We keep losing orders from small machine shops that want one robot to load and unload two or three lathes. They need a small six-axis industrial arm for handling: 7 kg including the gripper, 740 mm from the base axis to the wrist centre. It should cover at least 300° round its base and swing half a turn with full load in 1.2 s. It stands in coolant and swarf all day, so make it IP67, for 0 to 45 °C, with nothing of ours along the outside for chips to pack into or a part to snag. Customers do run their own gripper hose along it, so give them places to clip it.

Some cells hang the arm from a wall or ceiling, and it mustn't drop anything when the power goes. Two people have to lift it into place, so keep it under 50 kg. It bolts to our cell table with four M10 on a 150 mm square, and grippers come with the ISO 9409-1-31.5-4-M5 pattern. The controller cabinet is a separate job; it gives you 220 V and 3 kVA in all.

We expect 300 a year. Material, bought parts and machining for the arm alone should stay under about $5,500. We have our own mills, lathes, laser, press brake, welding and paint, and we can buy from foundries of every sort, forges, extruders, plastics and rubber moulders, and the usual motor, gear and bearing suppliers.

# The design

## What 7 kg at 740 mm asks of each joint

The links are 10 mm of shoulder offset, a 375 mm upper arm, and a forearm of 353 mm with a 35 mm rise. 10 + 375 + √(353² + 35²) = 740 mm. The flange lies 85 mm beyond the wrist centre, so the load sits 815 mm from the shoulder: 7 × 9.81 × 0.815 = 56 N m before the arm's own weight. Totals including the links are estimates, to be tested.

| Axis | Held, worst case | Rated / peak | Drive |
|---|---|---|---|
| J1 base | about 120 N m, on a wall | 137 / 333 | 750 W, 100:1 |
| J2 shoulder | about 116 | 137 / 333 | 750 W, 100:1 |
| J3 elbow | about 45 | 63 / 137 | 400 W, 80:1 |
| J4 roll | 5.8 from the load, wrist bent 90° | 18 / 43 | 100 W, 80:1 |
| J5 wrist | about 6.2 | 18 / 43 | 100 W, 80:1 |
| J6 flange | none if the load is centred | 5.4 / 18 | 100 W, 50:1 |

The motors add up to 2.2 kW. Three stock frame sizes cover all six, which helps the price. J6's 5.4 N m carries 7 kg up to 78 mm off its axis.

## Keeping everything under the skin

Coolant and swarf rule out outside cables, so every joint but the last must pass a harness as well as torque. That decides the layout more than strength does.

| Choice | Taken | Alternative | Why it loses |
|---|---|---|---|
| Shoulder | turret forks round the arm | one ear, on the reducer's side | motor, reducer and brake shaft fill the axis; without the second ear the cables cross in the open |
| J2 brake | flat brake in the far ear | brake inside the motor | a 122 mm motor ends 128 mm from the middle plane, 11 mm outside the cover |
| J3 motor | in the upper arm, belt over 145 mm | on the J3 axis | behind the near cheek's web its 118 mm would end 171 mm from the middle plane, about 70 mm outside the cover |
| J4 motor | beside the axis, hollow reducer | in line with the forearm | no way through for the J5 and J6 cables |
| Links | sand-cast aluminium | die cast, or milled from solid | ten dies, covers included, to pay off over 300 sets a year; or most of each billet turned to chips |

## The shoulder stack

Adapter (6 mm), reducer (51.7 mm) and unbraked motor (92 mm) lie on the J2 axis, in the arm's barrel and the near ear, where they add almost nothing to J2's load. The reducer is a stock flat unit of size 40. Its crossed roller bearing carries one side; a 105 × 130 ball bearing on a hollow steel axle carries the other and floats, so the two don't fight. The brake holds about 3.2 × 100 = 320 N m at the joint.

## Getting cables past five axes

At J1, J3, J4 and J5 the harness makes loops or coils long enough to twist no more than 360° per metre. At J1 that takes 170 / 360 = 0.47 m between mounts. The cores lie loose in a braided sleeve so each can twist alone. J1 and J4 pass them through plastic sleeves of 25 and 13.5 mm bore.

J2 has no free centre. Two flat cables, 24 mm wide, wind as a clock spring between the axle's 102 mm bore and the motor's 60 mm cap. The spring's tightest bend has a radius of 30 mm, 15 times the thicker cable.

The encoders' back-up cell sits on a board behind the connector plate, with cable loops that let the plate come out.

## Stopping before something breaks

J1 turns ±170°. A lug on the turret then meets a sleeved 16 mm pin, 98 mm from the axis. Peak torque puts 333 / 0.098 = 3.4 kN on it, about 37 mm above its collar: 3,400 × 37 / 402 mm³ ≈ 310 MPa, under the 345 MPa at which S355 bar over 16 mm thick yields; the collar needs such bar. On a wall the arm's weight adds up to 120 N m, and 453 N m gives 425 MPa, past yield: there the pin must be thicker. A full-speed overrun bends the pin, which is cheaper to replace than a turret. Moulded pads stop J2 half a degree beyond 130° forward and 100° back. Bought polyurethane buffers stop J3 and J5.

## Castings, and where iron is allowed

Stress hardly matters in the links. At the forearm's 76 mm square root with 4.5 mm walls, the load gives 7 × 9.81 × 328 / 29,000 ≈ 0.8 MPa, and J3's whole peak 4.7, where A356 endures some 50. Stiffness and what a sand mould fills set the walls. The pedestal doesn't move and the 50 kg limit leaves room, so it is iron, the cheaper metal.

| Pieces | Material | Process and what it asks |
|---|---|---|
| Pedestal | cast iron | sand cast, 7 mm walls; 2 mm stock on main faces |
| Turret, upper arm, elbow, forearm, wrist body | aluminium A356 | sand cast, 8 down to 4 mm walls; bores milled |
| Covers | aluminium A356 | sand cast with draft; rim milled flat for the gasket |
| Round caps, J3 input housing, pulleys | aluminium 6061-T6 | turned; pulley teeth milled |
| J4 flange, forearm plate, J6 adapter | aluminium 6061-T6 | milled from solid |
| Axles, shafts, J2 adapter and centring flange, J3 spacer, J1 seal ring, tool flange | steel C45 | turned; bearing seats and seal tracks ground |
| J1 stop pin | structural steel S355 | turned; ductile, so it bends |
| Motor, brake, deck, connector and bottom plates | mild steel S235 | laser cut; pilots bored |
| J2 pads | rubber NBR | moulded, with draft |
| Gaskets | rubber NBR | cut from 1 mm sheet |
| Cable sleeves | acetal | turned |
| Battery board | FR4 | etched and populated |

The seats of the J2, J3 and J5 support bearings are bored 0.035 % under size. Aluminium outgrows steel by about 9.8 × 10⁻⁶ per kelvin, so rings of nominal size stay tight to 51 °C or more. But a ring may be 13 µm small, and then J3's 64.98 mm seat lets go at about 31 °C: the seats must be bored to the measured rings, or the rings bonded in.

## Seals and bought parts

Lip seals run on J1, J2, J3 and J5, a V-ring on J4, and the reducer's own seal on J6. Covers sit on gaskets squeezed to 0.85 mm. Motors, reducers, bearings, belts, seals, the J2 brake and connectors are bought. Only the J2 reducer is a stock unit; the other five are stock gear sets housed to our drawing, those beyond the shoulder because the elbow and wrist are narrow. That works against the price.

## Building it and getting back in

Build from the foot up: J1 motor, belt and reducer, then the turret. The arm arrives with its J2 reducer and drops between the ears; the J2 motor and then the axle go in from the near side, the brake from the far side. Next come the elbow, the J3 and J4 motors, and the forearm with its finished wrist. Belts are tensioned by sliding the motor plates in slots.

The J2 to J5 motors and the cell are reached through covers or the connector plate, the J6 motor from the flange. For the J2 motor the far ear's cap has to come off, to undo the long screw in the motor's shaft, and the hollow axle has to be drawn as well.

The pockets over the cover screws are 6.5 to 17 mm wide and would pack with chips if left open. Once the covers are screwed down and painted, the pockets are filled with oil-resistant silicone until no hollow is left; it is cut out again for service. The model shows them unfilled.

## Check against the brief

- **7 kg:** to be tested. The estimated holding torques stay within the ratings with the load's centre at the flange; J1 on a wall is tightest, about 120 of 137 N m. The J4 bearing alone carries the forearm's bending, so the controller must limit acceleration there.
- **740 mm:** met, 740 mm.
- **300° round the base:** met, 340°.
- **Half a turn in 1.2 s:** to be tested. At 250°/s and an estimated 15 kg m², 0.72 + 0.20 = 0.92 s; at half that acceleration, 1.11 s.
- **IP67 and 0 to 45 °C:** to be tested, with the motors warm.
- **Nothing outside:** missed at the forks' gaps, J4's 3 mm slit and the screw seats of the J2 pads, J4 flange and J6 reducer, where chips can still settle (the seats need silicone too); met for cables, which leave only at the pedestal's rear, and for the covers' screw pockets, which are filled. The gaps can't be closed without rubbing seals, which the model doesn't have: their lips, the tracks for them on the castings, their friction and their price have to be worked out. So I need an answer before release: may customers rinse the gaps out, though never with a jet, which IP67 doesn't cover, or are such seals worth their price and friction?
- **Hose clips:** met, with seven pads tapped M4 from turret to forearm.
- **Wall or ceiling, no drop:** met for the arm, except that J1's stop pin must be thicker on a wall. Every axis has a brake (320 N m at J1 and J2, 120 at J3, 26 at J4 and J5, 16 at J6, over twice what they hold), and J1's crossed roller bearing takes load in any direction. J1, J3, J4 and J5 are held through their belts, and the gripper must keep its own grip. A torn belt would drop its axis, so a change interval has to be worked out.
- **Under 50 kg:** met, 45 kg.
- **Table and gripper patterns:** met, four 11 mm holes on a 150 mm square and four M5 on a 31.5 mm circle.
- **220 V, 3 kVA:** to be tested with the cabinet. The motors' rated output is 2.2 kW, but losses and peaks come on top. All six at peak torque and full speed would take 4.0 kW before losses, so the controller must cap their sum.
- **$5,500:** not costed; suppliers' quotes are needed before release. Sand castings, the iron pedestal, three stock motor frames and the stock J2 reducer serve it.

Weak spots that remain:

- J4 and J6 have no hard stops, so the J4 cables depend on the controller. J4 still needs a stop.
- J3's buffers have only 1.5 mm of polyurethane. In a full-speed crash the folded forearm may still touch the upper arm, so they must be made thicker.
- Buffers and the J1 pin are renewed after such a crash.
- The J1 motor and belt are reached only from below, with the robot unbolted.
- Changing the J4 belt means taking the forearm off.
- Reducer sizes and ratings must be confirmed with the supplier.

design.py (build123d, millimetres) builds the pieces and their assembly, and ends with product, the parts list, where each made piece names the folder of its shop programs. Its other words: bodies: what moves as one, the first standing still; joins: how the copies of a body hold; joints: a tree, each at 0 in the pose drawn; couples: gears, screws, belts and cables; cables: drawn only; order: each copy with the way it comes from, and how far; show: about six seconds of the product at work; stands: false if it is held, hung or bolted down; mounted: what a wall, door or bench holds; part_of: the larger machine; yearly: how many are made in a year; spec: the ratings, loads, sizes and flows of such a product; drives: what moves each axis; tools: tool points with their payload; unit: two parts of one bought reducer or screw. Part 1 of 4:

FILE: design.py
"""Six-axis industrial arm: 7 kg payload, 740 mm working radius."""

import functools
import math

from build123d import *


# ---------------------------------------------------------------- axes and pose
SHOULDER_X, SHOULDER_Z = 10, 370
ARM_LENGTH, FOREARM_RISE, FOREARM_LENGTH, FLANGE_REACH = 375, 35, 353, 85
LEAN, ROLL, TILT = 45, -26, 90

TABLE_GRIP = 13  # how far the foot screws reach into the table

# The links' frames. The near side is -y.
HOME = Pos(0, 0, TABLE_GRIP)  # pedestal and turret: on J1, in the table's top
ARM = HOME * Pos(SHOULDER_X, 0, SHOULDER_Z) * Rot(0, LEAN, 0)  # on J2, z along the arm
ELBOW = ARM * Pos(0, 0, ARM_LENGTH)  # on J3, x along the forearm
FORE = ELBOW * Pos(FOREARM_LENGTH, 0, FOREARM_RISE) * Rot(ROLL, 0, 0)  # on the wrist centre
WRIST = FORE * Rot(0, TILT - 90, 0)  # on the wrist centre, the tool toward -z

PLAY, GRIP, SLIP = 0.015, 0.005, 0.01  # on the radius: a pilot's clearance, a small bearing's interference, the clearance of a floating one
WARM_GRIP = 0.00035  # interference of a steel ring in aluminium, in diameters: it stays tight up to 55 C, and the C3 bearings keep play when cold
WIDE_PLAY = 0.1  # on the diameter of pilot seats that are too wide for the boring head
STOCK = 2  # machining allowance on castings
EDGE_BREAK = 0.3  # on cut edges that a hand meets: the chamfer mill runs round the links' faces, and covers and small plates are tumbled
GASKET, GASKET_GAP = 1, 0.85  # flat gaskets as cut and as squeezed
FACE_RING, FACE_RING_SEAT = 1, 0.8  # cord of the O-rings between flanges, and the depth of their seats

# size: pitch, clearance hole, head diameter, counterbore, key
METRIC = {3: (0.5, 3.4, 5.5, 6.5, 2.5), 4: (0.7, 4.5, 7, 8, 3), 5: (0.8, 5.5, 8.5, 10, 4),
          6: (1, 6.6, 10, 11, 5), 8: (1.25, 9, 13, 15, 6), 10: (1.5, 11, 16, 18, 8), 12: (1.75, 13.5, 18, 20, 10)}


# ---------------------------------------------------------------- planes, patterns and sketches
def near(y, x=0, z=0):
    """A face that looks toward -y."""
    return Plane((x, y, z), x_dir=(1, 0, 0), z_dir=(0, -1, 0))


def far(y, x=0, z=0):
    return Plane((x, y, z), x_dir=(-1, 0, 0), z_dir=(0, 1, 0))


def top(z, x=0, y=0):
    return Plane((x, y, z), x_dir=(1, 0, 0), z_dir=(0, 0, 1))


def under(z, x=0, y=0):
    return Plane((x, y, z), x_dir=(1, 0, 0), z_dir=(0, 0, -1))


def front(x, y=0, z=0):
    return Plane((x, y, z), x_dir=(0, 1, 0), z_dir=(1, 0, 0))


def rear(x, y=0, z=0):
    return Plane((x, y, z), x_dir=(0, -1, 0), z_dir=(-1, 0, 0))


def polar(radius, angle, centre=(0, 0)):
    return centre[0] + radius * math.cos(math.radians(angle)), centre[1] + radius * math.sin(math.radians(angle))


def ring(circle, count, start=0):
    """Evenly spaced points on a pitch circle."""
    return [polar(circle / 2, start + 360 * k / count) for k in range(count)]


def corners(u, v):
    return [(u, v), (-u, v), (-u, -v), (u, -v)]


def both(points):
    """Points and their mirror images across the v axis."""
    return [p for u, v in points for p in ((u, v), (-u, v))]


def places(plane, points, lift=0):
    return [plane.location * Pos(u, v, lift) for u, v in points]


def outline(plane, points):
    """A face inside a polygon. A corner (u, v, r) is rounded; a point [u, v] in a list lies on an arc between its neighbours."""
    run = []
    for before, here, after in zip(points[-1:] + points[:-1], points, points[1:] + points[:1]):
        corner = Vector(*here[:2])
        if len(here) == 3:
            a, b = ((Vector(*p[:2]) - corner).normalized() for p in (before, after))
            half = math.radians(a.get_angle(b)) / 2
            middle = corner + (a + b).normalized() * here[2] * (1 / math.sin(half) - 1)
            run += [(corner + a * here[2] / math.tan(half), False), (middle, True), (corner + b * here[2] / math.tan(half), False)]
        else:
            run.append((corner, isinstance(here, list)))
    edges = []
    for (a, _), (b, on_arc), (c, _) in zip(run, run[1:] + run[:1], run[2:] + run[:2]):
        if on_arc:
            edges.append(Edge.make_three_point_arc(a, b, c))
        elif (a, True) not in run and (b - a).length > 1e-4:
            edges.append(Edge.make_line(a, b))
    face = Face(Wire(edges))
    return plane * (face if face.normal_at().Z > 0 else -face)


def disc(plane, d, centre=(0, 0)):
    return plane * Pos(*centre) * Face(Wire.make_circle(d / 2))


def box(plane, u0, u1, v0, v1, r=0):
    return outline(plane, [(u, v, r) if r else (u, v) for u, v in ((u1, v1), (u0, v1), (u0, v0), (u1, v0))])


def octagon(plane, u, v, bevel, crown=0):
    """A rectangle of half sizes u and v with bevelled corners; its u sides may be crowned for draft."""
    side = [(u, bevel - v), *[(u + crown, 0)] * (crown > 0), (u, v - bevel), (u - bevel, v), (bevel - u, v)]
    return outline(plane, side + [(-a, -b) for a, b in side])


def oval(plane, length, width, centre=(0, 0), angle=0):
    return plane * Pos(*centre) * Rot(0, 0, angle) * Face(Wire([Edge.make_ellipse(length / 2, width / 2)]))


def slot(plane, travel, width, centre=(0, 0), angle=0):
    a, r = travel / 2, width / 2
    return outline(Plane(plane.location * Pos(*centre) * Rot(0, 0, angle)), [(a, -r), [a + r, 0], (a, r), (-a, r), [-a - r, 0], (-a, -r)])


def squircle(plane, width, v0, v1, fullness):
    """A section between an ellipse (fullness 2) and a rectangle."""
    bulge = lambda c: math.copysign(abs(c) ** (2 / fullness), c) if abs(c) > 1e-9 else 0
    turns = [math.radians(q + a) for q in range(0, 360, 90) for a in (0, 12, 32, 58, 78)]
    points = [(width / 2 * bulge(math.cos(t)), (v0 + v1) / 2 + (v1 - v0) / 2 * bulge(math.sin(t)), 0) for t in turns]
    return plane * Face(Wire([Edge.make_spline(points, periodic=True, parameters=list(range(21)))]))


def spin(profile, plane=Plane.XY, mode=Mode.ADD):
    """Revolves a profile of (radius, height) about the plane's normal."""
    section = Plane(plane.origin, x_dir=plane.x_dir, z_dir=-plane.y_dir)
    revolve(outline(section, profile), Axis(plane.origin, plane.z_dir), mode=mode)


def soften(part, radius, where):
    """Rounds the creases whose middle satisfies where."""
    sides = {}
    for face in part.faces():
        for edge in face.edges():
            sides.setdefault(edge, []).append(face)
    crease = lambda e, f: len(f) == 2 and f[0].normal_at(e @ 0.5).get_angle(f[1].normal_at(e @ 0.5)) > 20
    fillet([e for e, f in sides.items() if where(e @ 0.5) and crease(e, f)], radius)


# ---------------------------------------------------------------- machined features
# Each takes the plane of the face that it is cut into, and is listed in CUTS for the piece's programs.
CUTS = []


def take(plane, points, profile):
    tool = Solid.revolve(outline(Plane.XZ, profile), 360, Axis.Z)
    add([at * tool for at in places(plane, points)], mode=Mode.SUBTRACT)


def drill_point(d, depth):
    return [(d / 2, -depth), (0, -depth - 0.3 * d)]


def faced(plane, area, stock=STOCK, kind="face", **how):
    """Mills an area down to the plane, with a cutter's end, as a flank with its side, or from the back through a bore."""
    CUTS.append(dict(kind=kind, plane=plane, area=area, stock=stock, **how))
    extrude(area, stock + 0.2, dir=plane.z_dir, mode=Mode.SUBTRACT)


def bored(plane, d, depth, cored=0, lead=0, **how):
    """A round seat with a flat floor, opened from a cored hole, with a lead-in chamfer."""
    CUTS.append(dict(kind="bore", plane=plane, d=d, depth=depth, cored=cored, lead=lead, **how))
    mouth = [(d / 2 + lead, 0), (d / 2, -lead)] if lead else [(d / 2, 0)]
    take(plane, [(0, 0)], [(0, 0), *mouth, (d / 2, -depth), (0, -depth)])


def lead_in(plane, d, lead):
    """The chamfer of a seat that is bored from the other side."""
    CUTS.append(dict(kind="lead", plane=plane, d=d, lead=lead))
    take(plane, [(0, 0)], [(0, 0), (d / 2 + lead, 0), (d / 2 - 1, -lead - 1), (0, -lead - 1)])


def sealed_seat(plane, d, depth, cored):
    """A pilot's seat, with a rebate at its mouth for an O-ring of bore d + 1."""
    bored(plane, d + 3.6, FACE_RING_SEAT, cored=d)
    bored(plane.offset(-FACE_RING_SEAT), d, depth - FACE_RING_SEAT, cored=cored, lead=0.3, fit=True)


def grooved(plane, bore):
    """The groove of an O-ring in a flat face."""
    middle, wide = (bore + FACE_RING) / 2, 1.5 * FACE_RING
    CUTS.append(dict(kind="groove", plane=plane, radius=middle, wide=wide, depth=FACE_RING_SEAT))
    take(plane, [(0, 0)], [(middle + side * wide / 2, z) for side, z in ((-1, 0), (1, 0), (1, -FACE_RING_SEAT), (-1, -FACE_RING_SEAT))])


def sunk_pilot(plane, d, pilot, depth):
    """A ring sunk into a recess's floor, which leaves a pilot with a lead-in standing."""
    lead = 0.4
    CUTS.append(dict(kind="ring", plane=plane, d=d, pilot=pilot, depth=depth, lead=lead))
    take(plane, [(0, 0)], [(pilot / 2 - lead, 0), (d / 2, 0), (d / 2, -depth), (pilot / 2, -depth), (pilot / 2, -lead)])


def drilled(plane, points, d, depth, **how):
    CUTS.append(dict(kind="drill", plane=plane, points=points, d=d, depth=depth, **how))
    take(plane, points, [(0, 0), (d / 2, 0), *drill_point(d, depth)])


def sunk(plane, points, d, height, **how):
    """Flat seats for screw heads, down to the plane."""
    CUTS.append(dict(kind="sink", plane=plane, points=points, d=d, height=height, **how))
    take(plane, points, [(0, height), (d / 2, height), (d / 2, 0), (0, 0)])


def tapped(plane, points, size, depth, through=False, **how):
    """Threads, drawn at their major diameter; a blind hole is drilled three pitches deeper."""
    CUTS.append(dict(kind="tap", plane=plane, points=points, size=size, depth=depth, through=through, **how))
    pitch = METRIC[size][0]
    floor = [(0, -depth)] if through else [((size - pitch) / 2, -depth), *drill_point(size - pitch, depth + 3 * pitch)]
    take(plane, points, [(0, 0), (size / 2, 0), (size / 2, -depth), *floor])


def open_threads(plane, points, size, depth):
    """Threads that lie open to the hand, countersunk at their mouths."""
    mouth = size + 2 * EDGE_BREAK
    tapped(plane, points, size, depth, countersink=mouth)
    take(plane, points, [(0, 0), (mouth / 2, 0), (0, -mouth / 2)])


def screw_holes(plane, points, size, depth, pocket=0):
    """Clearance holes from the heads' seat, under pockets of that height."""
    if pocket:
        sunk(plane, points, METRIC[size][3], pocket)
    drilled(plane, points, METRIC[size][1], depth)


def countersunk(plane, points, depth):
    """Holes for ISO 10642 M3."""
    drilled(plane, points, 3.4, depth, jig=True, countersink=6.72)
    take(plane, points, [(0, 0), (3.36, 0), (0, -3.36)])


def pad(plane, length, width, height, angle=0):
    """An oval accessory seat with draft, whose top is the plane."""
    loft([oval(plane.offset(-height), length + 0.2 * height, width + 0.2 * height, angle=angle), oval(plane, length, width, angle=angle)], ruled=True)


def post(plane, d, height, mode=Mode.ADD, points=((0, 0),), taper=0):
    """Round bosses that stand on the plane."""
    shape = Solid.make_cone(d / 2, d / 2 - taper * height, height) if taper else Solid.make_cylinder(d / 2, height)
    add([at * shape for at in places(plane, points)], mode=mode)


def warm_seat(d):
    return round(d * (1 - WARM_GRIP), 2)


def notched(face, plane, points, d):
    return face.cut(*[disc(plane, d, p) for p in points]).faces().sort_by(SortBy.AREA)[-1]


PAD_HOLES = [(-12.5, 0), (12.5, 0)]
CAP_D, CAP_BORE = 100, 90
TIE_STUD, WAIST_STUD = 6, 4  # lengths of the tie mounts' M4 studs
ZERO_PIN, ZERO_DOT = 3, 2  # holes for the mastering pins of J1 to J3 and of J4 to J6


def cap_seat(plane):
    bored(plane, CAP_D + 0.6, 1, cored=CAP_BORE - 2 * STOCK, lead=EDGE_BREAK)
    bored(plane.offset(-1), CAP_BORE, 7.2, cored=CAP_BORE - 2 * STOCK, lead=0.8, fit=True)
    sunk(plane.offset(-2.5), [(0, -CAP_D / 2)], 8, 2.7)  # notch to lever the cap off


# ================================================================ pedestal
FOOT, FOOT_T, FOOT_HOLES, FOOT_DOWELS = 170, 17, corners(75, 75), [(-56, 77), (56, -77)]  # dowels
COLUMN_R, COLUMN_WALL, PEDESTAL_H, BEAD_R = 80, 7, 215, 85
HOUSING_X, PORT_Z, PORT_WALL = -174, 90, 12
HOUSING = [(-15, 132, 11, 188), (-70, 132, 11, 188), (-118, 131, 12, 178), (-155, 125, 20, 161), (HOUSING_X - STOCK, 118, 30, 150)]  # x, width, bottom, top
PORT = rear(HOUSING_X, 0, PORT_Z)
PORT_BEVEL = STOCK + 0.8  # cast on the housing's end; what the cutter leaves of it breaks the edge of the connector face
PORT_SCREWS = [*corners(45, 20), (0, 50), (0, -50)]
SUMP_D, SUMP_Z, SUMP_SCREWS = 163, 4.5, [polar(76.7, a) for a in range(-147, 148, 42)]  # recess of the bottom plate, whose screws leave the J1 motor its way in
J1_BELT, J1_WELL_Z = 72.5, 10  # the J1 motor's distance from the axis, and the floor under its tail
J1_SEAT_Z, J1_SHELF_Z = 182, 142
J1_STOP_X, J1_STOP_Z, STOP_PIN_D, STOP_PIN_SEAT, STOP_BOSS_D = -98, 186, 16, 22, 44  # the seat of the stop pin lies low, so that the pin has room to bend
STOP_COLLAR, STOP_SLEEVE = (20, 2), (15.5, 19, 44)  # diameters and heights; the sleeve is stretched over the pin
J1_ZERO_X = 29
J1_SEAL_D, J1_SEAL_Z = 155, 204.5
J1_CLAMP_SEAT = under(62, 0, -64.5)
J1_CASE_BOLTS, J1_SHELF_BOLTS, EARTH_AT = ring(130, 12, 15), [(x, y) for x in (-25, -8) for y in (46, -46)], (64, 0)


@functools.cache
def pedestal_skin():
    with BuildPart() as p:
        spin([(0, 0), (94, 0), (94, 14), (COLUMN_R, 19.5, 11), (COLUMN_R, 198, 8), (BEAD_R, 204, 5), (BEAD_R, PEDESTAL_H + STOCK), (0, PEDESTAL_H + STOCK)])
        edge = FOOT / 2 + STOCK
        extrude(outline(front(-100), [(-edge, -STOCK), (0, -STOCK - 1.5), (edge, -STOCK), (edge, FOOT_T), (0, FOOT_T + 1.5), (-edge, FOOT_T)]), 200)
        plan = [(edge - 1, -edge), (edge + 0.5, 0), (edge - 1, edge), (1 - edge, edge), (-edge - 0.5, 0), (1 - edge, -edge)]
        extrude(outline(top(0), plan), 230, both=True, mode=Mode.INTERSECT)
        loft([squircle(rear(x), width, z0, z1, 3.4) for x, width, z0, z1 in HOUSING])
        chamfer(p.faces().sort_by(Axis.X)[0].edges(), PORT_BEVEL)
        spin([(0, -14), (STOP_BOSS_D / 2, -14), (STOP_BOSS_D / 2 - 2, 1, 3), (0, 3.5)], top(J1_STOP_Z, J1_STOP_X))  # boss of the J1 stop
        loft([outline(near(y), [(-82, 3 + i), (-82, 23 - i), (-128 + i, 23 - i), (-110 + i, 3 + i, 8)]) for y, i in ((-39, 1), (0, 0), (39, 1))], ruled=True)  # well under the J1 motor
    return p.part


@functools.cache
def pedestal_core():
    bore, w = COLUMN_R - COLUMN_WALL, COLUMN_WALL
    with BuildPart() as p:
        inside = [(-45, *HOUSING[0][1:]), *HOUSING[1:3], (-145, 127, 18, 166), (HOUSING_X + PORT_WALL, 122, 25, 156)]
        loft([squircle(rear(x), width - 2 * w - 2, z0 + w, z1 - w - 1, 3.4) for x, width, z0, z1 in inside])
        post(top(J1_SEAT_Z - 14), 2 * COLUMN_R, 40, Mode.SUBTRACT)
        post(top(-10), 2 * COLUMN_R, 28.5, Mode.SUBTRACT)
        spin([(0, -8), (bore, -8), (bore, J1_SEAT_Z - 14, 3), (57, J1_SEAT_Z - 14), (57, J1_SEAT_Z + STOCK), (69, J1_SEAT_Z + STOCK),
              (69, J1_SEAL_Z + STOCK), (J1_SEAL_D / 2 - STOCK, J1_SEAL_Z + STOCK), (J1_SEAL_D / 2 - STOCK, PEDESTAL_H + 8), (0, PEDESTAL_H + 8)])
        extrude(box(PORT.offset(6), -39, 39, -43, 43, 10), -PORT_WALL - 10)
        for y0, y1 in ((38, 90), (-90, -38)):  # shelves for the motor plate
            extrude(box(top(J1_SHELF_Z - STOCK), -31, -1, y0, y1, 5), 14, mode=Mode.SUBTRACT)
        extrude(box(J1_CLAMP_SEAT, -7, 7, -5, 25, 3), -10, mode=Mode.SUBTRACT)
        extrude(slot(top(J1_WELL_Z, 15 - J1_BELT), 30, 64), 16)
        post(top(J1_STOP_Z - STOP_PIN_SEAT, J1_STOP_X), STOP_BOSS_D - 1, STOP_PIN_SEAT, Mode.SUBTRACT)
    return p.part


@functools.cache
def make_pedestal():
    with BuildPart() as p:
        add(pedestal_skin())
        add(pedestal_core(), mode=Mode.SUBTRACT)
        # foot
        half = FOOT / 2
        faced(under(0), box(under(0), -100, 100, -100, 100, 10), 4)
        edge, band = [(-half, 55, 10), (-half, half, 3), (half, half, 3)], [(half + 32, half + 32, 10), (-half - 32, half + 32, 10), (-half - 32, 55, 10)]
        mirrored = lambda points: [(u, -v, r) for u, v, r in points[::-1]]
        faced(under(FOOT_T + 5), outline(under(FOOT_T + 5), edge + mirrored(edge) + mirrored(band) + band), FOOT_T + 5)
        bored(under(0), SUMP_D, SUMP_Z, cored=146)
        for side in (1, -1):
            faced(under(2.5), box(under(2.5), -30, 30, 70 * side, 100 * side, 10), 2.5)  # reliefs in the foot's edges
            faced(under(J1_SHELF_Z), box(under(J1_SHELF_Z), -41, 9, 30 * side, 55 * side, 10))
        tapped(under(SUMP_Z), SUMP_SCREWS, 3, 7.5)
        drilled(under(-2 * STOCK), FOOT_HOLES, 11, FOOT_T + 7, jig=True)
        drilled(under(0), FOOT_DOWELS, 6, 9, ream=True)
        sunk(top(FOOT_T), FOOT_HOLES, 17, 3)
        # seats of the J1 reducer and its seal
        faced(top(PEDESTAL_H), box(top(PEDESTAL_H), -100, 100, -100, 100, 10))
        bored(top(PEDESTAL_H), J1_SEAL_D, PEDESTAL_H - J1_SEAL_Z, cored=138, lead=0.8, fit=True)
        bored(top(J1_SEAL_Z), 142 + WIDE_PLAY, J1_SEAL_Z - J1_SEAT_Z, cored=114, lead=0.8, fit=True)
        tapped(top(J1_SEAT_Z), J1_CASE_BOLTS, 6, 14.2, through=True)
        tapped(top(J1_SEAT_Z), [EARTH_AT], 5, 14.2, through=True)
        tapped(under(J1_SHELF_Z), J1_SHELF_BOLTS, 6, 12.2, through=True, jig=True)
        tapped(J1_CLAMP_SEAT, [(0, 0)], 4, 10.2, through=True, jig=True)
        sunk(top(J1_STOP_Z), [(J1_STOP_X, 0)], STOP_COLLAR[0] + 2, 4)
        drilled(top(J1_STOP_Z), [(J1_STOP_X, 0)], STOP_PIN_D, STOP_PIN_SEAT + 1.5, ream=True)  # right through, to drive a bent pin out
        drilled(near(-81), [(J1_ZERO_X, PEDESTAL_H - 4)], ZERO_PIN, 4, jig=True)  # a gauge with two pins spans this hole and the turret's
        # connector face
        faced(PORT, box(PORT, -66, 66, -66, 66), kind="flank")
        tapped(PORT, PORT_SCREWS, 4, 7.5, jig=True)
    return p.part


# ================================================================ turret
SKIRT_R, SKIRT_Z, TURRET_WALL = 86, 216, 8
EAR_R, EAR_IN, EAR_OUT, EAR_TAPER = 73, 53, 103, 0.115  # radius in the middle plane, inner and outer face, fall of the radius
DECK_Z, SLOPE_Z, BACK_Z = 270, 244, 288
J2 = (SHOULDER_X, SHOULDER_Z)
J1_OUT_Z, TURRET_FLOOR_Z, SPIGOT_D, SPIGOT_Z, J1_TRACK_D = 226, 238, 132, 205, 140
J1_OUT_BOLTS, DECK_SCREWS, DECK_BORE = ring(56, 8, 22.5), ring(82, 5, 180), 73
J1_SLEEVE_D, J1_SLEEVE_SCREWS, TURRET_EARTH, TURRET_TIE = 30, ring(36, 2), (0, 30.5), (0, -30.5)
J1_DOWELS, J2_DOWELS = [(28, 0)], [(36, 0)]
AXLE_SEAT_Y, J2_FLANGE_T, SHOULDER_COVER_R = -97, 3.5, 62  # the axle's flange lies in a recess, flush with the cover's land
AXLE_SEAT, EAR_LAND = near(AXLE_SEAT_Y, *J2), near(AXLE_SEAT_Y - J2_FLANGE_T, *J2)
APRON_TURN, APRON_REACH, HATCH = -4.5, 86, (22, 78)  # the cover runs on down the ear, over a hatch of that half width and reach
FLANGE_HOLES, APRON_SCREWS = [polar(56.5, a) for a in range(-27, 199, 45)], [polar(78.5, APRON_TURN - 90 + a) for a in (-21, 21)]
EAR_SCREWS = FLANGE_HOLES + APRON_SCREWS
J2_AXLE_SCREWS = [polar(57.5, APRON_TURN + a) for a in range(-45, 226, 45)]
J2_OUT_Y, J2_WEB_Y, J2_OUT_D, J2_OUT_BORE, J2_OUT_BOLTS = 52, 64, 90, 36, ring(72, 10, 18)
J2_AXLE_D, J2_TUBE_D = 105, 106  # the hollow axle's journal, and its pilot in the ear
J2_ZERO_ANGLE, J2_ZERO_R = 74, 71
TURRET_PADS = [near(-95, -15, 272), far(95, -15, 272)]
LUG_X, LUG_SIDE, LUG_BLEND = 105, 7, 11
SKIRT_LEDGE = Plane(Rot(0, 0, -56) * near(0).location)
J2_RANGE, STOP_LEAD = (-100, 130), 0.5  # the controller's limits of lean; the buffers are met this much later
FRONT_STOP_SCREWS, BACK_STOP_SCREWS, BACK_STOP_Z = [(40, y) for y in (39, -39)], [(-63.5, y) for y in (22, -22)], 283


def turret_side(y, wall):
    """The turret's outline seen along J2, at that distance from the middle."""
    r, fall = EAR_R - EAR_TAPER * abs(y) - wall, 0.02 * abs(y) + wall
    neck = lambda angle, reach: polar(reach, angle - 90, polar(r, angle, J2))
    return outline(near(y), [(110 - fall, 200), (110 - fall, SLOPE_Z - 20 - 0.3 * fall), (*neck(-24, 70 + 0.4 * fall), 14 + wall), polar(r, -24, J2), list(polar(r, 90, J2)),
                             polar(r, 190, J2), (*neck(190, -72), 60), (-110 + fall, 228), (-110 + fall, 200)])


def apron(plane):
    return Plane(plane.location * Rot(0, 0, APRON_TURN))


def shoulder_rim(plane, r, reach, corner):
    """A circle round J2, drawn out along two tangents to the apron's lower edge."""
    foot = 0.48 * r
    touch = math.degrees(math.acos(r / math.hypot(foot, reach)) - math.atan2(reach, foot))
    return outline(apron(plane), [(foot, -reach, corner), polar(r, touch), [0, r], polar(r, 180 - touch), (-foot, -reach, corner)])


@functools.cache
def stop_lug():
    """The lug that meets the J1 stop, blended into the skirt on both sides."""
    blend = (math.sqrt((SKIRT_R + LUG_BLEND) ** 2 - (LUG_SIDE + LUG_BLEND) ** 2), LUG_SIDE + LUG_BLEND)
    half = lambda s: [(u, s * v) for u, v in ((LUG_X + 1, LUG_SIDE), (blend[0], LUG_SIDE))] + [[blend[0] - 0.6 * LUG_BLEND, s * (blend[1] - 0.8 * LUG_BLEND)], (blend[0] - LUG_BLEND, s * blend[1]), (80, s * blend[1])]
    with BuildPart() as p:
        loft([outline(near(y), [(79, SKIRT_Z + 2 + 0.25 * i), (LUG_X + 2, SKIRT_Z + 2 + 0.25 * i), (LUG_X + 2, 229 - i), (79, 243 - i)]) for y, i in ((-20, 2.5), (0, 0), (20, 2.5))], ruled=True)
        extrude(outline(top(SKIRT_Z), half(1) + half(-1)[::-1]), 30, mode=Mode.INTERSECT)
    return p.part


@functools.cache
def turret_body(wall=0):
    with BuildPart() as p:
        loft([turret_side(y, wall) for y in (-EAR_OUT + wall, 0, EAR_OUT - wall)], ruled=True)
        flare = [(SKIRT_R - wall, SKIRT_Z - STOCK), (SKIRT_R - wall, 268 + 0.3 * wall, 50), (150 - wall, 378 + 0.3 * wall), (150 - wall, 460)]
        spin([(0, SKIRT_Z - STOCK), *flare, (0, 460)], top(0).rotated((0, 0, 180)), mode=Mode.INTERSECT)
        if not wall:
            soften(p.part, 4, lambda at: at.Z > SKIRT_Z + 2)
    return p.part


@functools.cache
def turret_gap(wall=0):
    """The fork's gap, above the deck and the rear wall."""
    with BuildPart() as p:
        floor = [(-130, BACK_Z - wall), (-57 - wall, BACK_Z - wall, 5), (-48 - wall, DECK_Z - wall, 5), (130, DECK_Z - wall)]
        extrude(outline(near(0), [*floor, (130, 475), (-130, 475)]), EAR_IN + wall, both=True)
        soften(p.part, 4, lambda at: at.Z < 305 and abs(at.X) < 120 and abs(at.Y) > EAR_IN - 1)
        if not wall:
            post(far(J2_OUT_Y - STOCK, *J2), J2_OUT_D, 5, Mode.SUBTRACT)
            post(top(DECK_Z - 1), 92, 1 + STOCK, Mode.SUBTRACT)
            extrude(box(top(BACK_STOP_Z), -90, -45, -32, 32), 10)  # seat of the rear J2 buffer
    return p.part


@functools.cache
def turret_skin():
    with BuildPart() as p:
        add(turret_body())
        post(top(SPIGOT_Z - STOCK), SPIGOT_D + 2 * STOCK, 14)
        add(stop_lug())
        extrude(outline(SKIRT_LEDGE, [(SKIRT_R - 2, 233), (SKIRT_R + 4, 230), (SKIRT_R + 4, 256), (SKIRT_R + 0.5, 256)]), 30, both=True, mode=Mode.SUBTRACT)  # ledge ahead of the pocket
        loft([outline(apron(near(y, *J2)), [(30 + i, -APRON_REACH - i, 14), (47 + i, -46 + i), (-47 - i, -46 + i), (-30 - i, -APRON_REACH - i, 14)]) for y, i in ((0.3 - EAR_OUT, 0), (-80, 1))], ruled=True)  # land of the apron
        mark = polar(68, J2_ZERO_ANGLE, J2)
        loft([disc(far(EAR_IN - 1, *mark), 19), disc(far(EAR_IN + 13, *mark), 15)])  # J2 zero mark
        loft([box(near(y), -72.5 + i, -52, 255 + i, BACK_Z - i, 3) for y, i in ((-31, 0.8), (0, 0), (31, 0.8))], ruled=True)  # boss under the rear J2 buffer
        for seat in TURRET_PADS:
            pad(seat, 44, 16, 14)
    return p.part


@functools.cache
def turret_core():
    with BuildPart() as p:
        add(turret_body(TURRET_WALL))
        add(turret_gap(TURRET_WALL), mode=Mode.SUBTRACT)
        post(top(200), 200, TURRET_FLOOR_Z + STOCK - 200, Mode.SUBTRACT)
        post(near(-50, *J2), 126, 18, Mode.SUBTRACT)  # ring for the hollow axle
        post(AXLE_SEAT.offset(-12), 126, 18, Mode.SUBTRACT)  # ring for the axle's and the cover's screws
        post(EAR_LAND.offset(-18), 13, 20, Mode.SUBTRACT, APRON_SCREWS)
        extrude(box(apron(AXLE_SEAT.offset(-16)), -HATCH[0], HATCH[0], -HATCH[1], -30, 5), 27)
        post(far(50, *J2), J2_OUT_D - 2, J2_WEB_Y + STOCK - 50, Mode.SUBTRACT)  # web for the reducer
        post(near(-69, J1_ZERO_X, 240), 28, 20, Mode.SUBTRACT)
        post(top(DECK_Z - 15), 14, 15, Mode.SUBTRACT, FRONT_STOP_SCREWS)
        post(near(-45, *J2), J2_TUBE_D - 2 * STOCK, 63)
        post(far(-69, *J2), J2_TUBE_D + 3, 8, taper=0.5)  # lead-in for the axle's O-ring
        post(far(90, *J2), CAP_BORE - 2 * STOCK, 18)
        post(top(255), DECK_BORE, 26)
        spin([(0, 195), (56, 195), (56, J1_OUT_Z - 4), (12, J1_OUT_Z - 4), (12, 245), (0, 245)])
    return p.part


@functools.cache
def make_turret():
    with BuildPart() as p:
        add(turret_skin())
        add(turret_gap(), mode=Mode.SUBTRACT)
        add(turret_core(), mode=Mode.SUBTRACT)
        # underside: seal spigot and seat on the J1 output
        faced(under(SPIGOT_Z), disc(under(SPIGOT_Z), 165))
        faced(under(SKIRT_Z), disc(under(SKIRT_Z), 200).cut(disc(under(SKIRT_Z), SPIGOT_D)), SKIRT_Z - SPIGOT_Z)
        faced(under(240), box(under(240), LUG_X, LUG_X + 24, -25, 25, 10), 26)
        bored(under(SPIGOT_Z), 118, J1_OUT_Z - 2 - SPIGOT_Z, cored=24)
        bored(under(J1_OUT_Z - 2), 84, 2, cored=24, lead=0.5, fit=True)
        bored(under(J1_OUT_Z), J1_SLEEVE_D, 15, cored=24, fit=True)
        drilled(under(J1_OUT_Z), J1_OUT_BOLTS, 9, 15)
        drilled(under(J1_OUT_Z), J1_DOWELS, 5, 12, ream=True)
        # deck
        faced(top(DECK_Z), disc(top(DECK_Z), 95), enter=(125, 0), cutter=80)
        bored(top(TURRET_FLOOR_Z + 3), 68, 3, cored=24)
        sunk(top(TURRET_FLOOR_Z), J1_OUT_BOLTS, 15, 3)
        sunk(top(TURRET_FLOOR_Z), [TURRET_EARTH, TURRET_TIE], 11, 3)
        tapped(top(TURRET_FLOOR_Z), [TURRET_TIE], 4, TIE_STUD + 1, jig=True)
        tapped(top(TURRET_FLOOR_Z), [TURRET_EARTH], 5, 12.2, through=True, jig=True)
        tapped(top(TURRET_FLOOR_Z), J1_SLEEVE_SCREWS, 3, 7.5, jig=True)
        tapped(top(DECK_Z), DECK_SCREWS, 4, 8.2, through=True, jig=True)
        tapped(top(DECK_Z), FRONT_STOP_SCREWS, 4, 8.5, jig=True)
        tapped(top(BACK_STOP_Z), BACK_STOP_SCREWS, 4, 8.5, jig=True)
        # near ear: cover land and seat of the hollow axle
        faced(EAR_LAND, box(EAR_LAND, -80, 80, -100, 80, 10), EAR_OUT + EAR_LAND.origin.Y)
        bored(EAR_LAND, 2 * SHOULDER_COVER_R + WIDE_PLAY, J2_FLANGE_T, cored=J2_TUBE_D - 2 * STOCK, fit=True)
        bored(AXLE_SEAT, J2_TUBE_D, -AXLE_SEAT_Y - EAR_IN + 0.2, cored=J2_TUBE_D - 2 * STOCK, lead=0.4, fit=True)
        tapped(AXLE_SEAT, FLANGE_HOLES, 4, 8.6)
        tapped(AXLE_SEAT, J2_AXLE_SCREWS, 3, 9.4)
        tapped(EAR_LAND, APRON_SCREWS, 4, 8.6 + J2_FLANGE_T)
        output = near(J2_OUT_Y, *J2)
        faced(output, disc(output, 74))  # room for the face mill, which comes in through the axle's bore
        faced(output, disc(output, J2_OUT_D + 2), enter=(10, 0), cutter=50)
        bored(output, J2_OUT_BORE, J2_WEB_Y - J2_OUT_Y + STOCK + 0.2, fit=True)
        faced(near(-76), outline(near(-76), [(36, 233, 3), (36, 247, 6.9), (22, 247, 6.9), (22, 233, 3)]), 10)
        drilled(near(-76), [(J1_ZERO_X, 241)], ZERO_PIN, 4)
        # far ear: cap seat and web
        cap_seat(far(EAR_OUT, *J2))
        faced(far(J2_WEB_Y, *J2), disc(far(J2_WEB_Y, *J2), CAP_BORE - 0.4))
        lead_in(far(J2_WEB_Y, *J2), J2_OUT_BORE, 0.5)
        drilled(far(J2_WEB_Y, *J2), J2_OUT_BOLTS, 11, 13)
        drilled(far(J2_WEB_Y, *J2), J2_DOWELS, 6, 13.5, ream=True)
        drilled(far(EAR_IN + 13, *J2), [polar(J2_ZERO_R, 180 - J2_ZERO_ANGLE)], ZERO_PIN, 14, jig=True)
        for seat in TURRET_PADS:
            open_threads(seat, PAD_HOLES, 4, 6)
    return p.part


# ================================================================ upper arm
BARREL_R, WAIST_Z, CHEEK_R, ARM_TAPER = 78, 145, 66, 0.13  # in the middle plane; they fall by the taper toward the sides
WAIST = {1: 38, -1: 48}  # ahead of and behind the line from J2 to J3
BARREL_SIDE, CHEEK_IN, CHEEK_OUT, CROTCH_Z, ARM_WALL = 51, 47, 93, 273, 5.5
LAND_Z, LAND_SLOPE = 95, 6  # the near side is one plane, which leans out from there
LAND = Plane(Pos(0, -BARREL_SIDE, LAND_Z) * Rot(90 + LAND_SLOPE, 0, 0) * Pos(0, -LAND_Z))
J3 = (0, ARM_LENGTH)
ARM_COVER_Z, ARM_COVER_J3 = 174, (0, 376)  # on the land
ARM_COVER_SCREWS = [*(polar(49.5, a, ARM_COVER_J3) for a in (-11, 49, 109, 169)), (-43, 332), (37, 317), (-38, 273), (30, 273),
                    (-34, 192), (24, 192)]  # the lowest pair clears the J3 motor
J2_UNIT_D, J2_UNIT_L, J2_CASE_BOLTS, J2_ADAPTER_T, J2_WEB_T = 126, 51.7, ring(117.5, 18), 6, 10  # the flat strain wave unit of size 40, and what lies behind it
J2_SEAT_Y = J2_OUT_Y - J2_UNIT_L - J2_ADAPTER_T
J2_WINDOW, J2_WINDOW_R = 83, 13  # milled through the web behind the reducer, for the motor's flange
HOLDING_HOLES = corners(49, 10) + corners(10, 49)  # they hold the casting on the mill
J3_BELT, J3_MOTOR_X, J3_WEB_Y, J3_OUT_Y, J3_OUT_BOLTS = 145, -5, -53.5, -45.5, ring(54, 10)
J3_MOTOR = (J3_MOTOR_X, ARM_LENGTH - math.sqrt(J3_BELT ** 2 - J3_MOTOR_X ** 2))
J3_PLATE_BOLTS, J3_DOWELS = corners(8, 37), [polar(27, 18)]
J2_SEAL_W, J2_BEARING_W = 12, 13
J3_STOPS, J3_STOP_Z = [(-44.5, y) for y in (31.5, -31.5)], CROTCH_Z + 1
J3_ZERO_ANGLE, J3_ZERO_R = 83, 62
WAIST_TIE = Plane(Pos(-3, 0, 163) * Rot(45, 0, 0) * Rot(0, 0, 90))  # seats of the harness's tie mounts; this one faces the J3 motor's window
CHEEK_TIE_R, CHEEK_TIE_ANGLE = 38.5, -55
CHEEK_TIE = Plane(far(CHEEK_IN + 16, *polar(CHEEK_TIE_R, CHEEK_TIE_ANGLE, J3)).location * Rot(0, 0, 90 - CHEEK_TIE_ANGLE))
GATE_FLAT = under(2.5 - BARREL_R)  # where the gate is cut off
ARM_PADS = [far(96.5, -8, 296), far(63, -8, 146)]


def hollow_arc(side, end):
    """Radius of the hollow arc from the waist to the barrel (end 0) or the cheek, and the angle at which it ends."""
    span, radius = end - WAIST_Z, CHEEK_R if end else BARREL_R
    hollow = (span ** 2 + WAIST[side] ** 2 - radius ** 2) / (2 * (radius - WAIST[side]))
    return hollow, math.degrees(math.atan2(span, WAIST[side] + hollow))


def arm_edge(side, end, share, inset):
    hollow, turn = hollow_arc(side, end)
    x, z = polar(hollow + inset, 180 - share * turn, (WAIST[side] + hollow, WAIST_Z))
    return side * x, z


def arm_side(y, wall):
    """The arm's outline seen along J2: barrel, hollow arcs that meet at the waist, and cheek."""
    i = ARM_TAPER * abs(y) + wall
    half = lambda s: [arm_edge(s, 0, 1, i), list(arm_edge(s, 0, 0.5, i)), arm_edge(s, 0, 0, i), list(arm_edge(s, ARM_LENGTH, 0.5, i)), arm_edge(s, ARM_LENGTH, 1, i)]
    return outline(near(y), [*half(1), [0, ARM_LENGTH + CHEEK_R - i], *half(-1)[::-1], [0, i - BARREL_R]])


def arm_cover_rim(plane, inset, lift=0):
    """The land's outline from the cover's lower end up, set in by inset, and by lift more at that end."""
    def edge(side, share):
        z = WAIST_Z + share * (ARM_LENGTH - WAIST_Z)
        x, z = arm_edge(side, ARM_LENGTH, share, inset + ARM_TAPER * (BARREL_SIDE + (z - LAND_Z) * math.tan(math.radians(LAND_SLOPE))))
        return x, z + share
    low = ARM_COVER_Z + inset + lift
    share = (low + 22 - WAIST_Z) / (ARM_LENGTH - WAIST_Z)
    half = lambda s: [(edge(s, share)[0] - 0.8 * s, low, 16 - inset / 2), edge(s, share), list(edge(s, 0.6)), edge(s, 1)]
    return outline(plane, [*half(1), [0, ARM_COVER_J3[1] + 55.4 - inset], *half(-1)[::-1]])


def arm_mouth(plane):
    return notched(arm_cover_rim(plane, 6.5), plane, ARM_COVER_SCREWS, 11)


def j2_window(plane, inset=0):
    half = J2_WINDOW / 2 - inset
    return box(plane, -half, half, -half, half, J2_WINDOW_R - inset)


@functools.cache
def arm_body(wall=0):
    side, lean = BARREL_SIDE - wall, math.tan(math.radians(LAND_SLOPE))
    with BuildPart() as p:
        loft([arm_side(y, wall) for y in (-100, 0, 100)], ruled=True)
        flare = [(side, -90), (side, 135, 330), (CHEEK_OUT - wall, 262, 330), (CHEEK_OUT - wall, 460), (-side - (460 - LAND_Z) * lean, 460), (-side, LAND_Z, 400), (-side, -90)]
        extrude(outline(front(0), flare), 90, both=True, mode=Mode.INTERSECT)
        soften(p.part, 4, lambda at: abs(at.Y) > 40)
    return p.part


@functools.cache
def arm_gap(wall=0):
    """The elbow fork's gap. The front lip of its floor is rounded off, where the forearm folds down."""
    bend = 24 + wall / 3
    lip = [(J3_MOTOR_X + 36.5 - 0.8 * wall, CROTCH_Z - 12 - 0.6 * wall, 22), (J3_MOTOR_X + 90, CROTCH_Z - 125 - 2.4 * wall)]
    floor = [(J3_MOTOR_X - 90, CROTCH_Z - wall), (J3_MOTOR_X + bend - 0.7 * wall, CROTCH_Z - wall, 20), *lip]
    with BuildPart() as p:
        extrude(outline(near(0), [*floor, (J3_MOTOR_X + 90, 470), (J3_MOTOR_X - 90, 470)]), CHEEK_IN + wall, both=True)
        soften(p.part, 10 + wall, lambda at: at.Z < 300 and abs(at.X - J3_MOTOR_X) < 85 and abs(at.Y) > CHEEK_IN - 1)
        if not wall:
            post(near(J3_OUT_Y + STOCK, *J3), 61, 5, Mode.SUBTRACT)
            post(under(J3_STOP_Z), 18, 3, Mode.SUBTRACT, J3_STOPS)
    return p.part


@functools.cache
def arm_skin():
    with BuildPart() as p:
        add(arm_body())
        loft([arm_cover_rim(LAND.offset(-4.5), 0.1), arm_cover_rim(LAND.offset(STOCK), 0.5)], ruled=True)  # land of the cover
        loft([outline(near(y), [(-40, 232 + i), (-40, 281 - i), (-56 + i, 281 - i), (-56 + i, 254, 10)]) for y, i in ((-42, 1.5), (0, 0), (42, 1.5))], ruled=True)  # seat of the J3 buffers
        mark = polar(59, J3_ZERO_ANGLE, J3)
        loft([disc(far(CHEEK_IN - 1, *mark), 15), disc(far(CHEEK_IN + 14, *mark), 12)])  # J3 zero mark
        for seat in ARM_PADS:
            pad(seat, 44, 18, 12)
    return p.part

@functools.cache
def arm_core():
    with BuildPart() as p:
        add(arm_body(ARM_WALL))
        add(arm_gap(ARM_WALL), mode=Mode.SUBTRACT)
        extrude(arm_cover_rim(LAND.offset(8), 6.5), -15)
        post(LAND.offset(-17), 11, 32, Mode.SUBTRACT, ARM_COVER_SCREWS)
        # seats in the barrel and the cheeks
        post(far(J2_SEAT_Y - J2_WEB_T), 148, 70, Mode.SUBTRACT)
        post(near(J2_SEAL_W + J2_BEARING_W + 3 - BARREL_SIDE), 148, 31, Mode.SUBTRACT)
        post(far(CHEEK_IN, *J3), 80, 16, Mode.SUBTRACT)
        post(far(CHEEK_OUT - 8.2, *J3), CAP_D - 2, 8, Mode.SUBTRACT)
        for side in (1, -1):
            extrude(box(near(0), 32 * side, 75 * side, 78, 88, 3), 55, both=True, mode=Mode.SUBTRACT)  # ribs behind the faces that meet the J2 buffers
        post(under(CROTCH_Z), 18, 19, Mode.SUBTRACT, J3_STOPS)
        extrude(box(WAIST_TIE, -6, 6, -50, 50), -9, mode=Mode.SUBTRACT)
        post(CHEEK_TIE.offset(-12), 13, 12, Mode.SUBTRACT)
        post(near(-CHEEK_IN, *J3), 70, -J3_WEB_Y - CHEEK_IN + STOCK, Mode.SUBTRACT)
        for z0, z1 in ((32, 46), (-43, -32)):
            extrude(box(near(J3_WEB_Y - STOCK, *J3_MOTOR), -15, 15, z0, z1, 3), -15, mode=Mode.SUBTRACT)
        extrude(box(near(J3_WEB_Y + 1, *J3_MOTOR), -50, 50, -43, -32), -12, mode=Mode.SUBTRACT)
        post(far(J2_SEAT_Y + STOCK), J2_UNIT_D - 2 * STOCK, 60)
        extrude(j2_window(far(-20), STOCK), 25)
        spin([(0, 20), (58, 20), (58, 28), (63, 28), (63, 57), (0, 57)], near(0))
        post(far(40, *J3), 58, 30)
        post(far(80, *J3), CAP_BORE - 2 * STOCK, 18)
    return p.part


@functools.cache
def make_upper_arm():
    with BuildPart() as p:
        add(arm_skin())
        add(arm_gap(), mode=Mode.SUBTRACT)
        add(arm_core(), mode=Mode.SUBTRACT)
        # near side: J2 support bearing and seal, J3 web and motor seats
        bored(near(-BARREL_SIDE), warm_seat(130), J2_SEAL_W + J2_BEARING_W, cored=116, lead=0.6, fit=True)
        faced(near(J2_SEAT_Y + 0.2), j2_window(near(J2_SEAT_Y + 0.2)), J2_WEB_T + STOCK)
        drilled(near(J2_SEAT_Y - J2_WEB_T), HOLDING_HOLES, 5.5, J2_WEB_T + STOCK + 0.5, jig=True)
        faced(near(J3_WEB_Y, *J3), disc(near(J3_WEB_Y, *J3), 73))
        bored(near(J3_WEB_Y, *J3), 34, 10.2, lead=0.5, fit=True)
        drilled(near(J3_WEB_Y - STOCK, *J3), J3_OUT_BOLTS, 5.5, 13, jig=True)
        drilled(near(J3_WEB_Y, *J3), J3_DOWELS, 6, 10.5, ream=True)
        tapped(WAIST_TIE, [(0, 0)], 4, WAIST_STUD + 1.1, jig=True)
        seat = near(J3_WEB_Y, *J3_MOTOR)
        faced(seat, box(seat, -21, 21, -47, 50, 5))
        faced(seat, box(seat, -31, 31, -31, 31, 5), 18)
        tapped(seat, J3_PLATE_BOLTS, 4, 8.5)
        faced(LAND, arm_cover_rim(LAND, -4).cut(arm_cover_rim(LAND, 17)))
        tapped(LAND, ARM_COVER_SCREWS, 4, 10)
        # far side: J2 reducer, J3 bearing and cap
        bored(far(BARREL_SIDE), J2_UNIT_D + WIDE_PLAY, BARREL_SIDE - J2_SEAT_Y, cored=80, lead=0.8, fit=True, ledge=STOCK)
        tapped(far(J2_SEAT_Y), J2_CASE_BOLTS, 5, J2_WEB_T + 0.2, through=True, jig=True)
        cap_seat(far(CHEEK_OUT, *J3))
        bored(far(CHEEK_IN + 16, *J3), warm_seat(65), 9, cored=58, lead=0.6, fit=True)
        bored(far(CHEEK_IN + 7, *J3), 62, 7.2, cored=58, lead=0.3, fit=True)
        faced(far(J3_OUT_Y, *J3), disc(far(J3_OUT_Y, *J3), 61.2))
        tapped(CHEEK_TIE, [(0, 0)], 4, TIE_STUD + 1, jig=True)
        tapped(top(J3_STOP_Z), J3_STOPS, 8, 11, jig=True)
        drilled(far(BARREL_SIDE), [polar(J2_ZERO_R, 180 - J2_ZERO_ANGLE)], ZERO_PIN, 6, jig=True)
        drilled(far(CHEEK_IN + 14, *J3), [polar(J3_ZERO_R, 180 - J3_ZERO_ANGLE)], ZERO_PIN, 15, jig=True)
        for seat in ARM_PADS:
            open_threads(seat, PAD_HOLES, 4, 4.5)
        faced(GATE_FLAT, box(GATE_FLAT, -22, 22, -22, 22), 4, "flank")
    return p.part


# ================================================================ elbow housing
ELBOW_SIDE, ELBOW_HUB, ELBOW_FACE, ELBOW_BACK, ELBOW_TOP, ELBOW_WALL = 42, 45, 87, -58, 76, 5
ELBOW_PADS = [top(81, 4), top(81, 45)]
J4_FACE, J4_FLANGE_BOLTS = front(ELBOW_FACE, 0, FOREARM_RISE), corners(32, 32)
J4_PILOT, ROOT_PILOT, J6_PILOT = 72, 62, 58
J3_SEAT_Y, J3_CASE_BOLTS, J3_AXLE_BOLTS = -18, ring(96, 8, 22.5), ring(41, 6)
J4_BELT, J4_MOTOR_Y, J4_WEB_X, J4_PLATE_BOLTS = 57, 15, 49, both([(12, 29)])
ELBOW_TIE = near(33, 14, FOREARM_RISE)
J4_SPIGOT_H = 18
CHIN_X, CHIN_TOP, CHIN_SCREWS = 73, -10, both([(31, -37)])  # land of the cover over the J4 belt
CHIN = front(CHIN_X)
J4_MOTOR = (J4_MOTOR_Y, FOREARM_RISE - math.sqrt(J4_BELT ** 2 - J4_MOTOR_Y ** 2))
BACK, BACK_SCREWS = rear(ELBOW_BACK), [(14, 20.5), (-24, 20.5), (24, -32), (-15, -46)]


def elbow_side(y, wall):
    i = 0.04 * abs(y) + wall
    return outline(near(y), [(100, ELBOW_TOP - i), (22, ELBOW_TOP + 1 - i), list(polar(93 - i, 135, (22, -16))), (-71 + i, -16), (-71 + i, -70 + i, 50 - i),
                             (80 - i, -70 + i, 20 - i), (88 - i, -8 + i, 3), (100, -6 + i)])


@functools.cache
def elbow_body(wall=0):
    with BuildPart() as p:
        loft([elbow_side(y, wall) for y in (wall - ELBOW_SIDE, 0, ELBOW_SIDE - wall)], ruled=True)
        soften(p.part, 10 - wall, lambda at: abs(at.Y) > 30 and at.X < 99 and not (at.X > 84 - wall and at.Z < 0))
    return p.part


def elbow_mouth(plane):
    return box(plane, -37, 6.5, -41.5, 16.5, 3)


def chin_mouth(plane):
    return notched(box(plane, -33, 33, -57, CHIN_TOP - 6, 6), plane, CHIN_SCREWS, 11)


@functools.cache
def elbow_skin():
    with BuildPart() as p:
        add(elbow_body())
        hub = ELBOW_HUB + STOCK
        spin([(0, -hub), (57.2, -hub), (59, -30), (59, 30), (57.2, hub), (0, hub)], near(0))
        for seat in ELBOW_PADS:
            pad(seat.offset(2), 44, 17, 14, 90)
        mark = polar(J3_ZERO_R, J3_ZERO_ANGLE)
        loft([disc(far(28, *mark), 14), disc(far(ELBOW_HUB, *mark), 12)])  # J3 zero mark
        roof = ELBOW_PADS[0].origin.Z + 1.8
        extrude(outline(front(ELBOW_BACK - STOCK), [(60, -100), (60, roof - 1.5), (0, roof), (-60, roof - 1.5), (-60, -100)]), ELBOW_FACE - ELBOW_BACK + 2 * STOCK, mode=Mode.INTERSECT)
        extrude(box(CHIN.offset(STOCK), -60, 60, -90, CHIN_TOP - STOCK), 30, mode=Mode.SUBTRACT)
    return p.part


@functools.cache
def elbow_core():
    with BuildPart() as p:
        add(elbow_body(ELBOW_WALL))
        extrude(box(rear(ELBOW_BACK + 6), -60, 60, -90, 90), 30, mode=Mode.SUBTRACT)
        post(BACK.offset(-11), 10, 10, Mode.SUBTRACT, BACK_SCREWS)
        extrude(box(J4_FACE.offset(-J4_SPIGOT_H - 1), -60, 60, -120, 60), 30, mode=Mode.SUBTRACT)
        post(CHIN.offset(-14.5), 10.8, 10, Mode.SUBTRACT, CHIN_SCREWS)
        post(near(-6), 110, 45, Mode.SUBTRACT)
        post(near(-17), 117, 30, Mode.SUBTRACT)
        post(far(36), 56, 10, Mode.SUBTRACT)
        post(ELBOW_TIE.offset(-8), 12, 8, Mode.SUBTRACT)
        extrude(box(front(J4_WEB_X + 1), -10, 50, -80, 16, 3), 6, mode=Mode.SUBTRACT)  # web of the J4 motor
        extrude(box(front(J4_WEB_X - STOCK, *J4_MOTOR), -18, 18, -17, 35, 8), 4, mode=Mode.SUBTRACT)
        post(front(J4_WEB_X - 6, *J4_MOTOR), 35, 16)
        extrude(slot(front(J4_WEB_X + 5.5, *J4_MOTOR), 4, 40, (0, 2), 90), 3)  # room for the pulley's flange over the motor's travel
        spin([(0, 0), (41.5, 0), (41.5, 20), (51.5, 20), (51.5, 53), (0, 53)], near(0))
        post(far(30), 30, 23)
        post(J4_FACE.offset(-J4_SPIGOT_H - 2), J4_PILOT - 2 * STOCK, 28)
        extrude(chin_mouth(CHIN.offset(8)), -14)
        extrude(elbow_mouth(BACK.offset(8)), -25)
    return p.part


@functools.cache
def make_elbow_housing():
    with BuildPart() as p:
        add(elbow_skin())
        add(elbow_core(), mode=Mode.SUBTRACT)
        faced(near(-ELBOW_HUB), disc(near(-ELBOW_HUB), 135))
        bored(near(-ELBOW_HUB), 107 + WIDE_PLAY, ELBOW_HUB + J3_SEAT_Y, cored=83, lead=0.6, fit=True)
        tapped(near(J3_SEAT_Y), J3_CASE_BOLTS, 5, 12.2, through=True)
        faced(far(ELBOW_HUB), disc(far(ELBOW_HUB), 135))
        bored(far(ELBOW_HUB), 34, 9.2, cored=30, lead=0.5, fit=True)
        tapped(far(ELBOW_HUB), J3_AXLE_BOLTS, 4, 9.2, through=True)
        drilled(far(ELBOW_HUB), [polar(J3_ZERO_R, 180 - J3_ZERO_ANGLE)], ZERO_PIN, 4, jig=True)
        tapped(ELBOW_TIE, [(0, 0)], 4, TIE_STUD + 1.1, jig=True)
        faced(J4_FACE, box(J4_FACE, -55, 55, -60, 55, 10))
        sealed_seat(J4_FACE, J4_PILOT, J4_SPIGOT_H + 1.2, cored=J4_PILOT - 2 * STOCK)
        tapped(J4_FACE, J4_FLANGE_BOLTS, 5, 11)
        faced(CHIN, box(CHIN, -60, 60, -85, CHIN_TOP, 10), ELBOW_FACE - CHIN_X)
        tapped(CHIN, CHIN_SCREWS, 4, 10)
        faced(BACK, box(BACK, -55, 55, -66, 56, 10))
        tapped(BACK, BACK_SCREWS, 3, 6.5)
        web = rear(J4_WEB_X, *J4_MOTOR)
        faced(web, box(web, -21, 21, -20.5, 36.4, 10))
        tapped(web, J4_PLATE_BOLTS, 4, 7.2, through=True, jig=True)
        drilled(web, ring(46, 4, 45), 5, 1, jig=True)  # room for the motor screws' tips
        faced(ELBOW_PADS[0], box(ELBOW_PADS[0], -20, 60, -32, 32, 10), 3)
        for seat in ELBOW_PADS:
            open_threads(seat, [(v, u) for u, v in PAD_HOLES], 4, 5)
    return p.part


# ================================================================ forearm
ROOT_X, ROOT, FORK_SIDE, FORK_R, FORK_IN, FORE_WALL = -243, 38, 52, 40, 37.5, 4.5
FOREARM = [(ROOT_X - STOCK, ROOT, ROOT, 7), (-186, ROOT, 39.5, 7), (-177, 39.2, 39.8, 7), (-168, 42.5, 40.3, 6.5), (-146, 53.5, 41, 1.5),
           (-60, 53.5, 41, 1.5), (0, 53.5, FORK_R, 1.5), (50, 53.5, FORK_R, 1.5)]  # x, half width, half height, bevel
FORE_COVER_X, J5_CIRCLE = -149, 67
FORE_COVER_SCREWS, FORK_END_SCREWS = [(x, z) for x in (-137, -69) for z in (35, -35)], [polar(J5_CIRCLE / 2, a) for a in (-90, 0, 90)]
ROOT_BOLTS, J5_CASE_BOLTS = corners(30.5, 30.5), [polar(J5_CIRCLE / 2, a) for a in range(0, 360, 30) if a not in (0, 90, 270)]
J5_BELT, J5_SEAT_Y, J5_MOTOR_Y, J5_PLATE_BOLTS = 117, -44, -42, corners(8, 26)
CROTCH_DIMPLE = Plane(Pos(-93, 0, -30) * Rot(0, 115, 0))
FORE_PAD, J5_CLAMP_SEAT = top(45, -138), far(48.5, -120, 29)
HUB_D = 83  # the fork's inner faces are milled over the wrist's hubs


def fore_cover_rim(plane, inset, lift=0):
    r, x = FORK_R - 0.3 - inset, FORE_COVER_X + inset + lift
    return outline(plane, [(0, -r), [r, 0], (0, r), (x, r + 0.7, 9 - inset / 2), (x, -r - 0.7, 9 - inset / 2)])


def fore_mouth(plane):
    return notched(fore_cover_rim(plane, 6, 2), plane, FORE_COVER_SCREWS + FORK_END_SCREWS, 9)


@functools.cache
def forearm_gap(wall=0):
    with BuildPart() as p:
        extrude(outline(near(0), [(65, -70), (65, 70), (-112 - wall, 70), (-79 - wall, 0, 40), (-112 - wall, -70)]), FORK_IN + wall, both=True)
        soften(p.part, 8 + wall, lambda at: at.X < -70 and abs(at.Z) < 65 and abs(at.Y) > FORK_IN - 1)
        if not wall:
            for plane in (far(FORK_IN - STOCK), near(STOCK - FORK_IN)):
                post(plane, HUB_D, 4, Mode.SUBTRACT)
    return p.part


@functools.cache
def forearm_skin():
    with BuildPart() as p:
        loft([octagon(front(x), y, z, bevel, 0.6) for x, y, z, bevel in FOREARM], ruled=True)
        extrude(outline(near(0), [(-260, -60), (3, -60), (3, -FORK_R - 0.2), [FORK_R, 0], (3, FORK_R + 0.2), (3, 60), (-260, 60)]), 70, both=True, mode=Mode.INTERSECT)
        pad(FORE_PAD, 36, 14, 7)
        for side in (1, -1):  # rounds the edges of the fork's gap
            loft([box(top(side * z), -79 - 33 / 70 * z - wider, 70, -FORK_IN - wider, FORK_IN + wider, 8.5 + wider) for z, wider in ((36, -0.6), (39, 0.5), (40.6, 1.8), (41.6, 4.5))], ruled=True, mode=Mode.SUBTRACT)
    return p.part


@functools.cache
def forearm_core():
    w = FORE_WALL
    with BuildPart() as p:
        rows = [(ROOT_X + 18, *FOREARM[0][1:]), *FOREARM[1:4], (-150, 50, 41, 5), (-70, 50, 41, 5)]
        loft([octagon(front(x), y - w, z - w, bevel) for x, y, z, bevel in rows], ruled=True)
        for plane in (near(-30), near(FORK_SIDE + 8)):
            extrude(fore_cover_rim(plane, 6, 2), FORK_SIDE - 22)
        add(forearm_gap(w), mode=Mode.SUBTRACT)
        for plane in (near(-FORK_SIDE + 13), near(FORK_SIDE + 10)):
            post(plane, 9, 23, Mode.SUBTRACT, FORE_COVER_SCREWS)
        post(near(70), 77, 140, Mode.SUBTRACT)  # hubs of J5
        extrude(box(near(70), -24, 10, -45, 45), 140, mode=Mode.SUBTRACT)
        for z0, z1 in ((21.5, 45), (-45, -21.5)):  # seats of the J5 motor plate
            extrude(box(near(J5_MOTOR_Y - STOCK, -J5_BELT), -15, 15, z0, z1, 3), -15, mode=Mode.SUBTRACT)
        for boss in J5_STOP_BOSSES:  # tied to the legs' rims
            extrude(box(boss, -7, 7, -7, 20, 5), -J5_STOP_WALL, mode=Mode.SUBTRACT)
        extrude(box(J5_CLAMP_SEAT, -5, 5, -5, 15, 3), -9, mode=Mode.SUBTRACT)
        extrude(box(FORE_PAD.offset(-10.5), -14, 14, -5, 5, 3), 5, mode=Mode.SUBTRACT)  # floor under the pad's holes
        post(rear(ROOT_X + 22), 58, 30)
        post(near(FORK_SIDE + 8), 51, 2 * FORK_SIDE + 16)
    return p.part
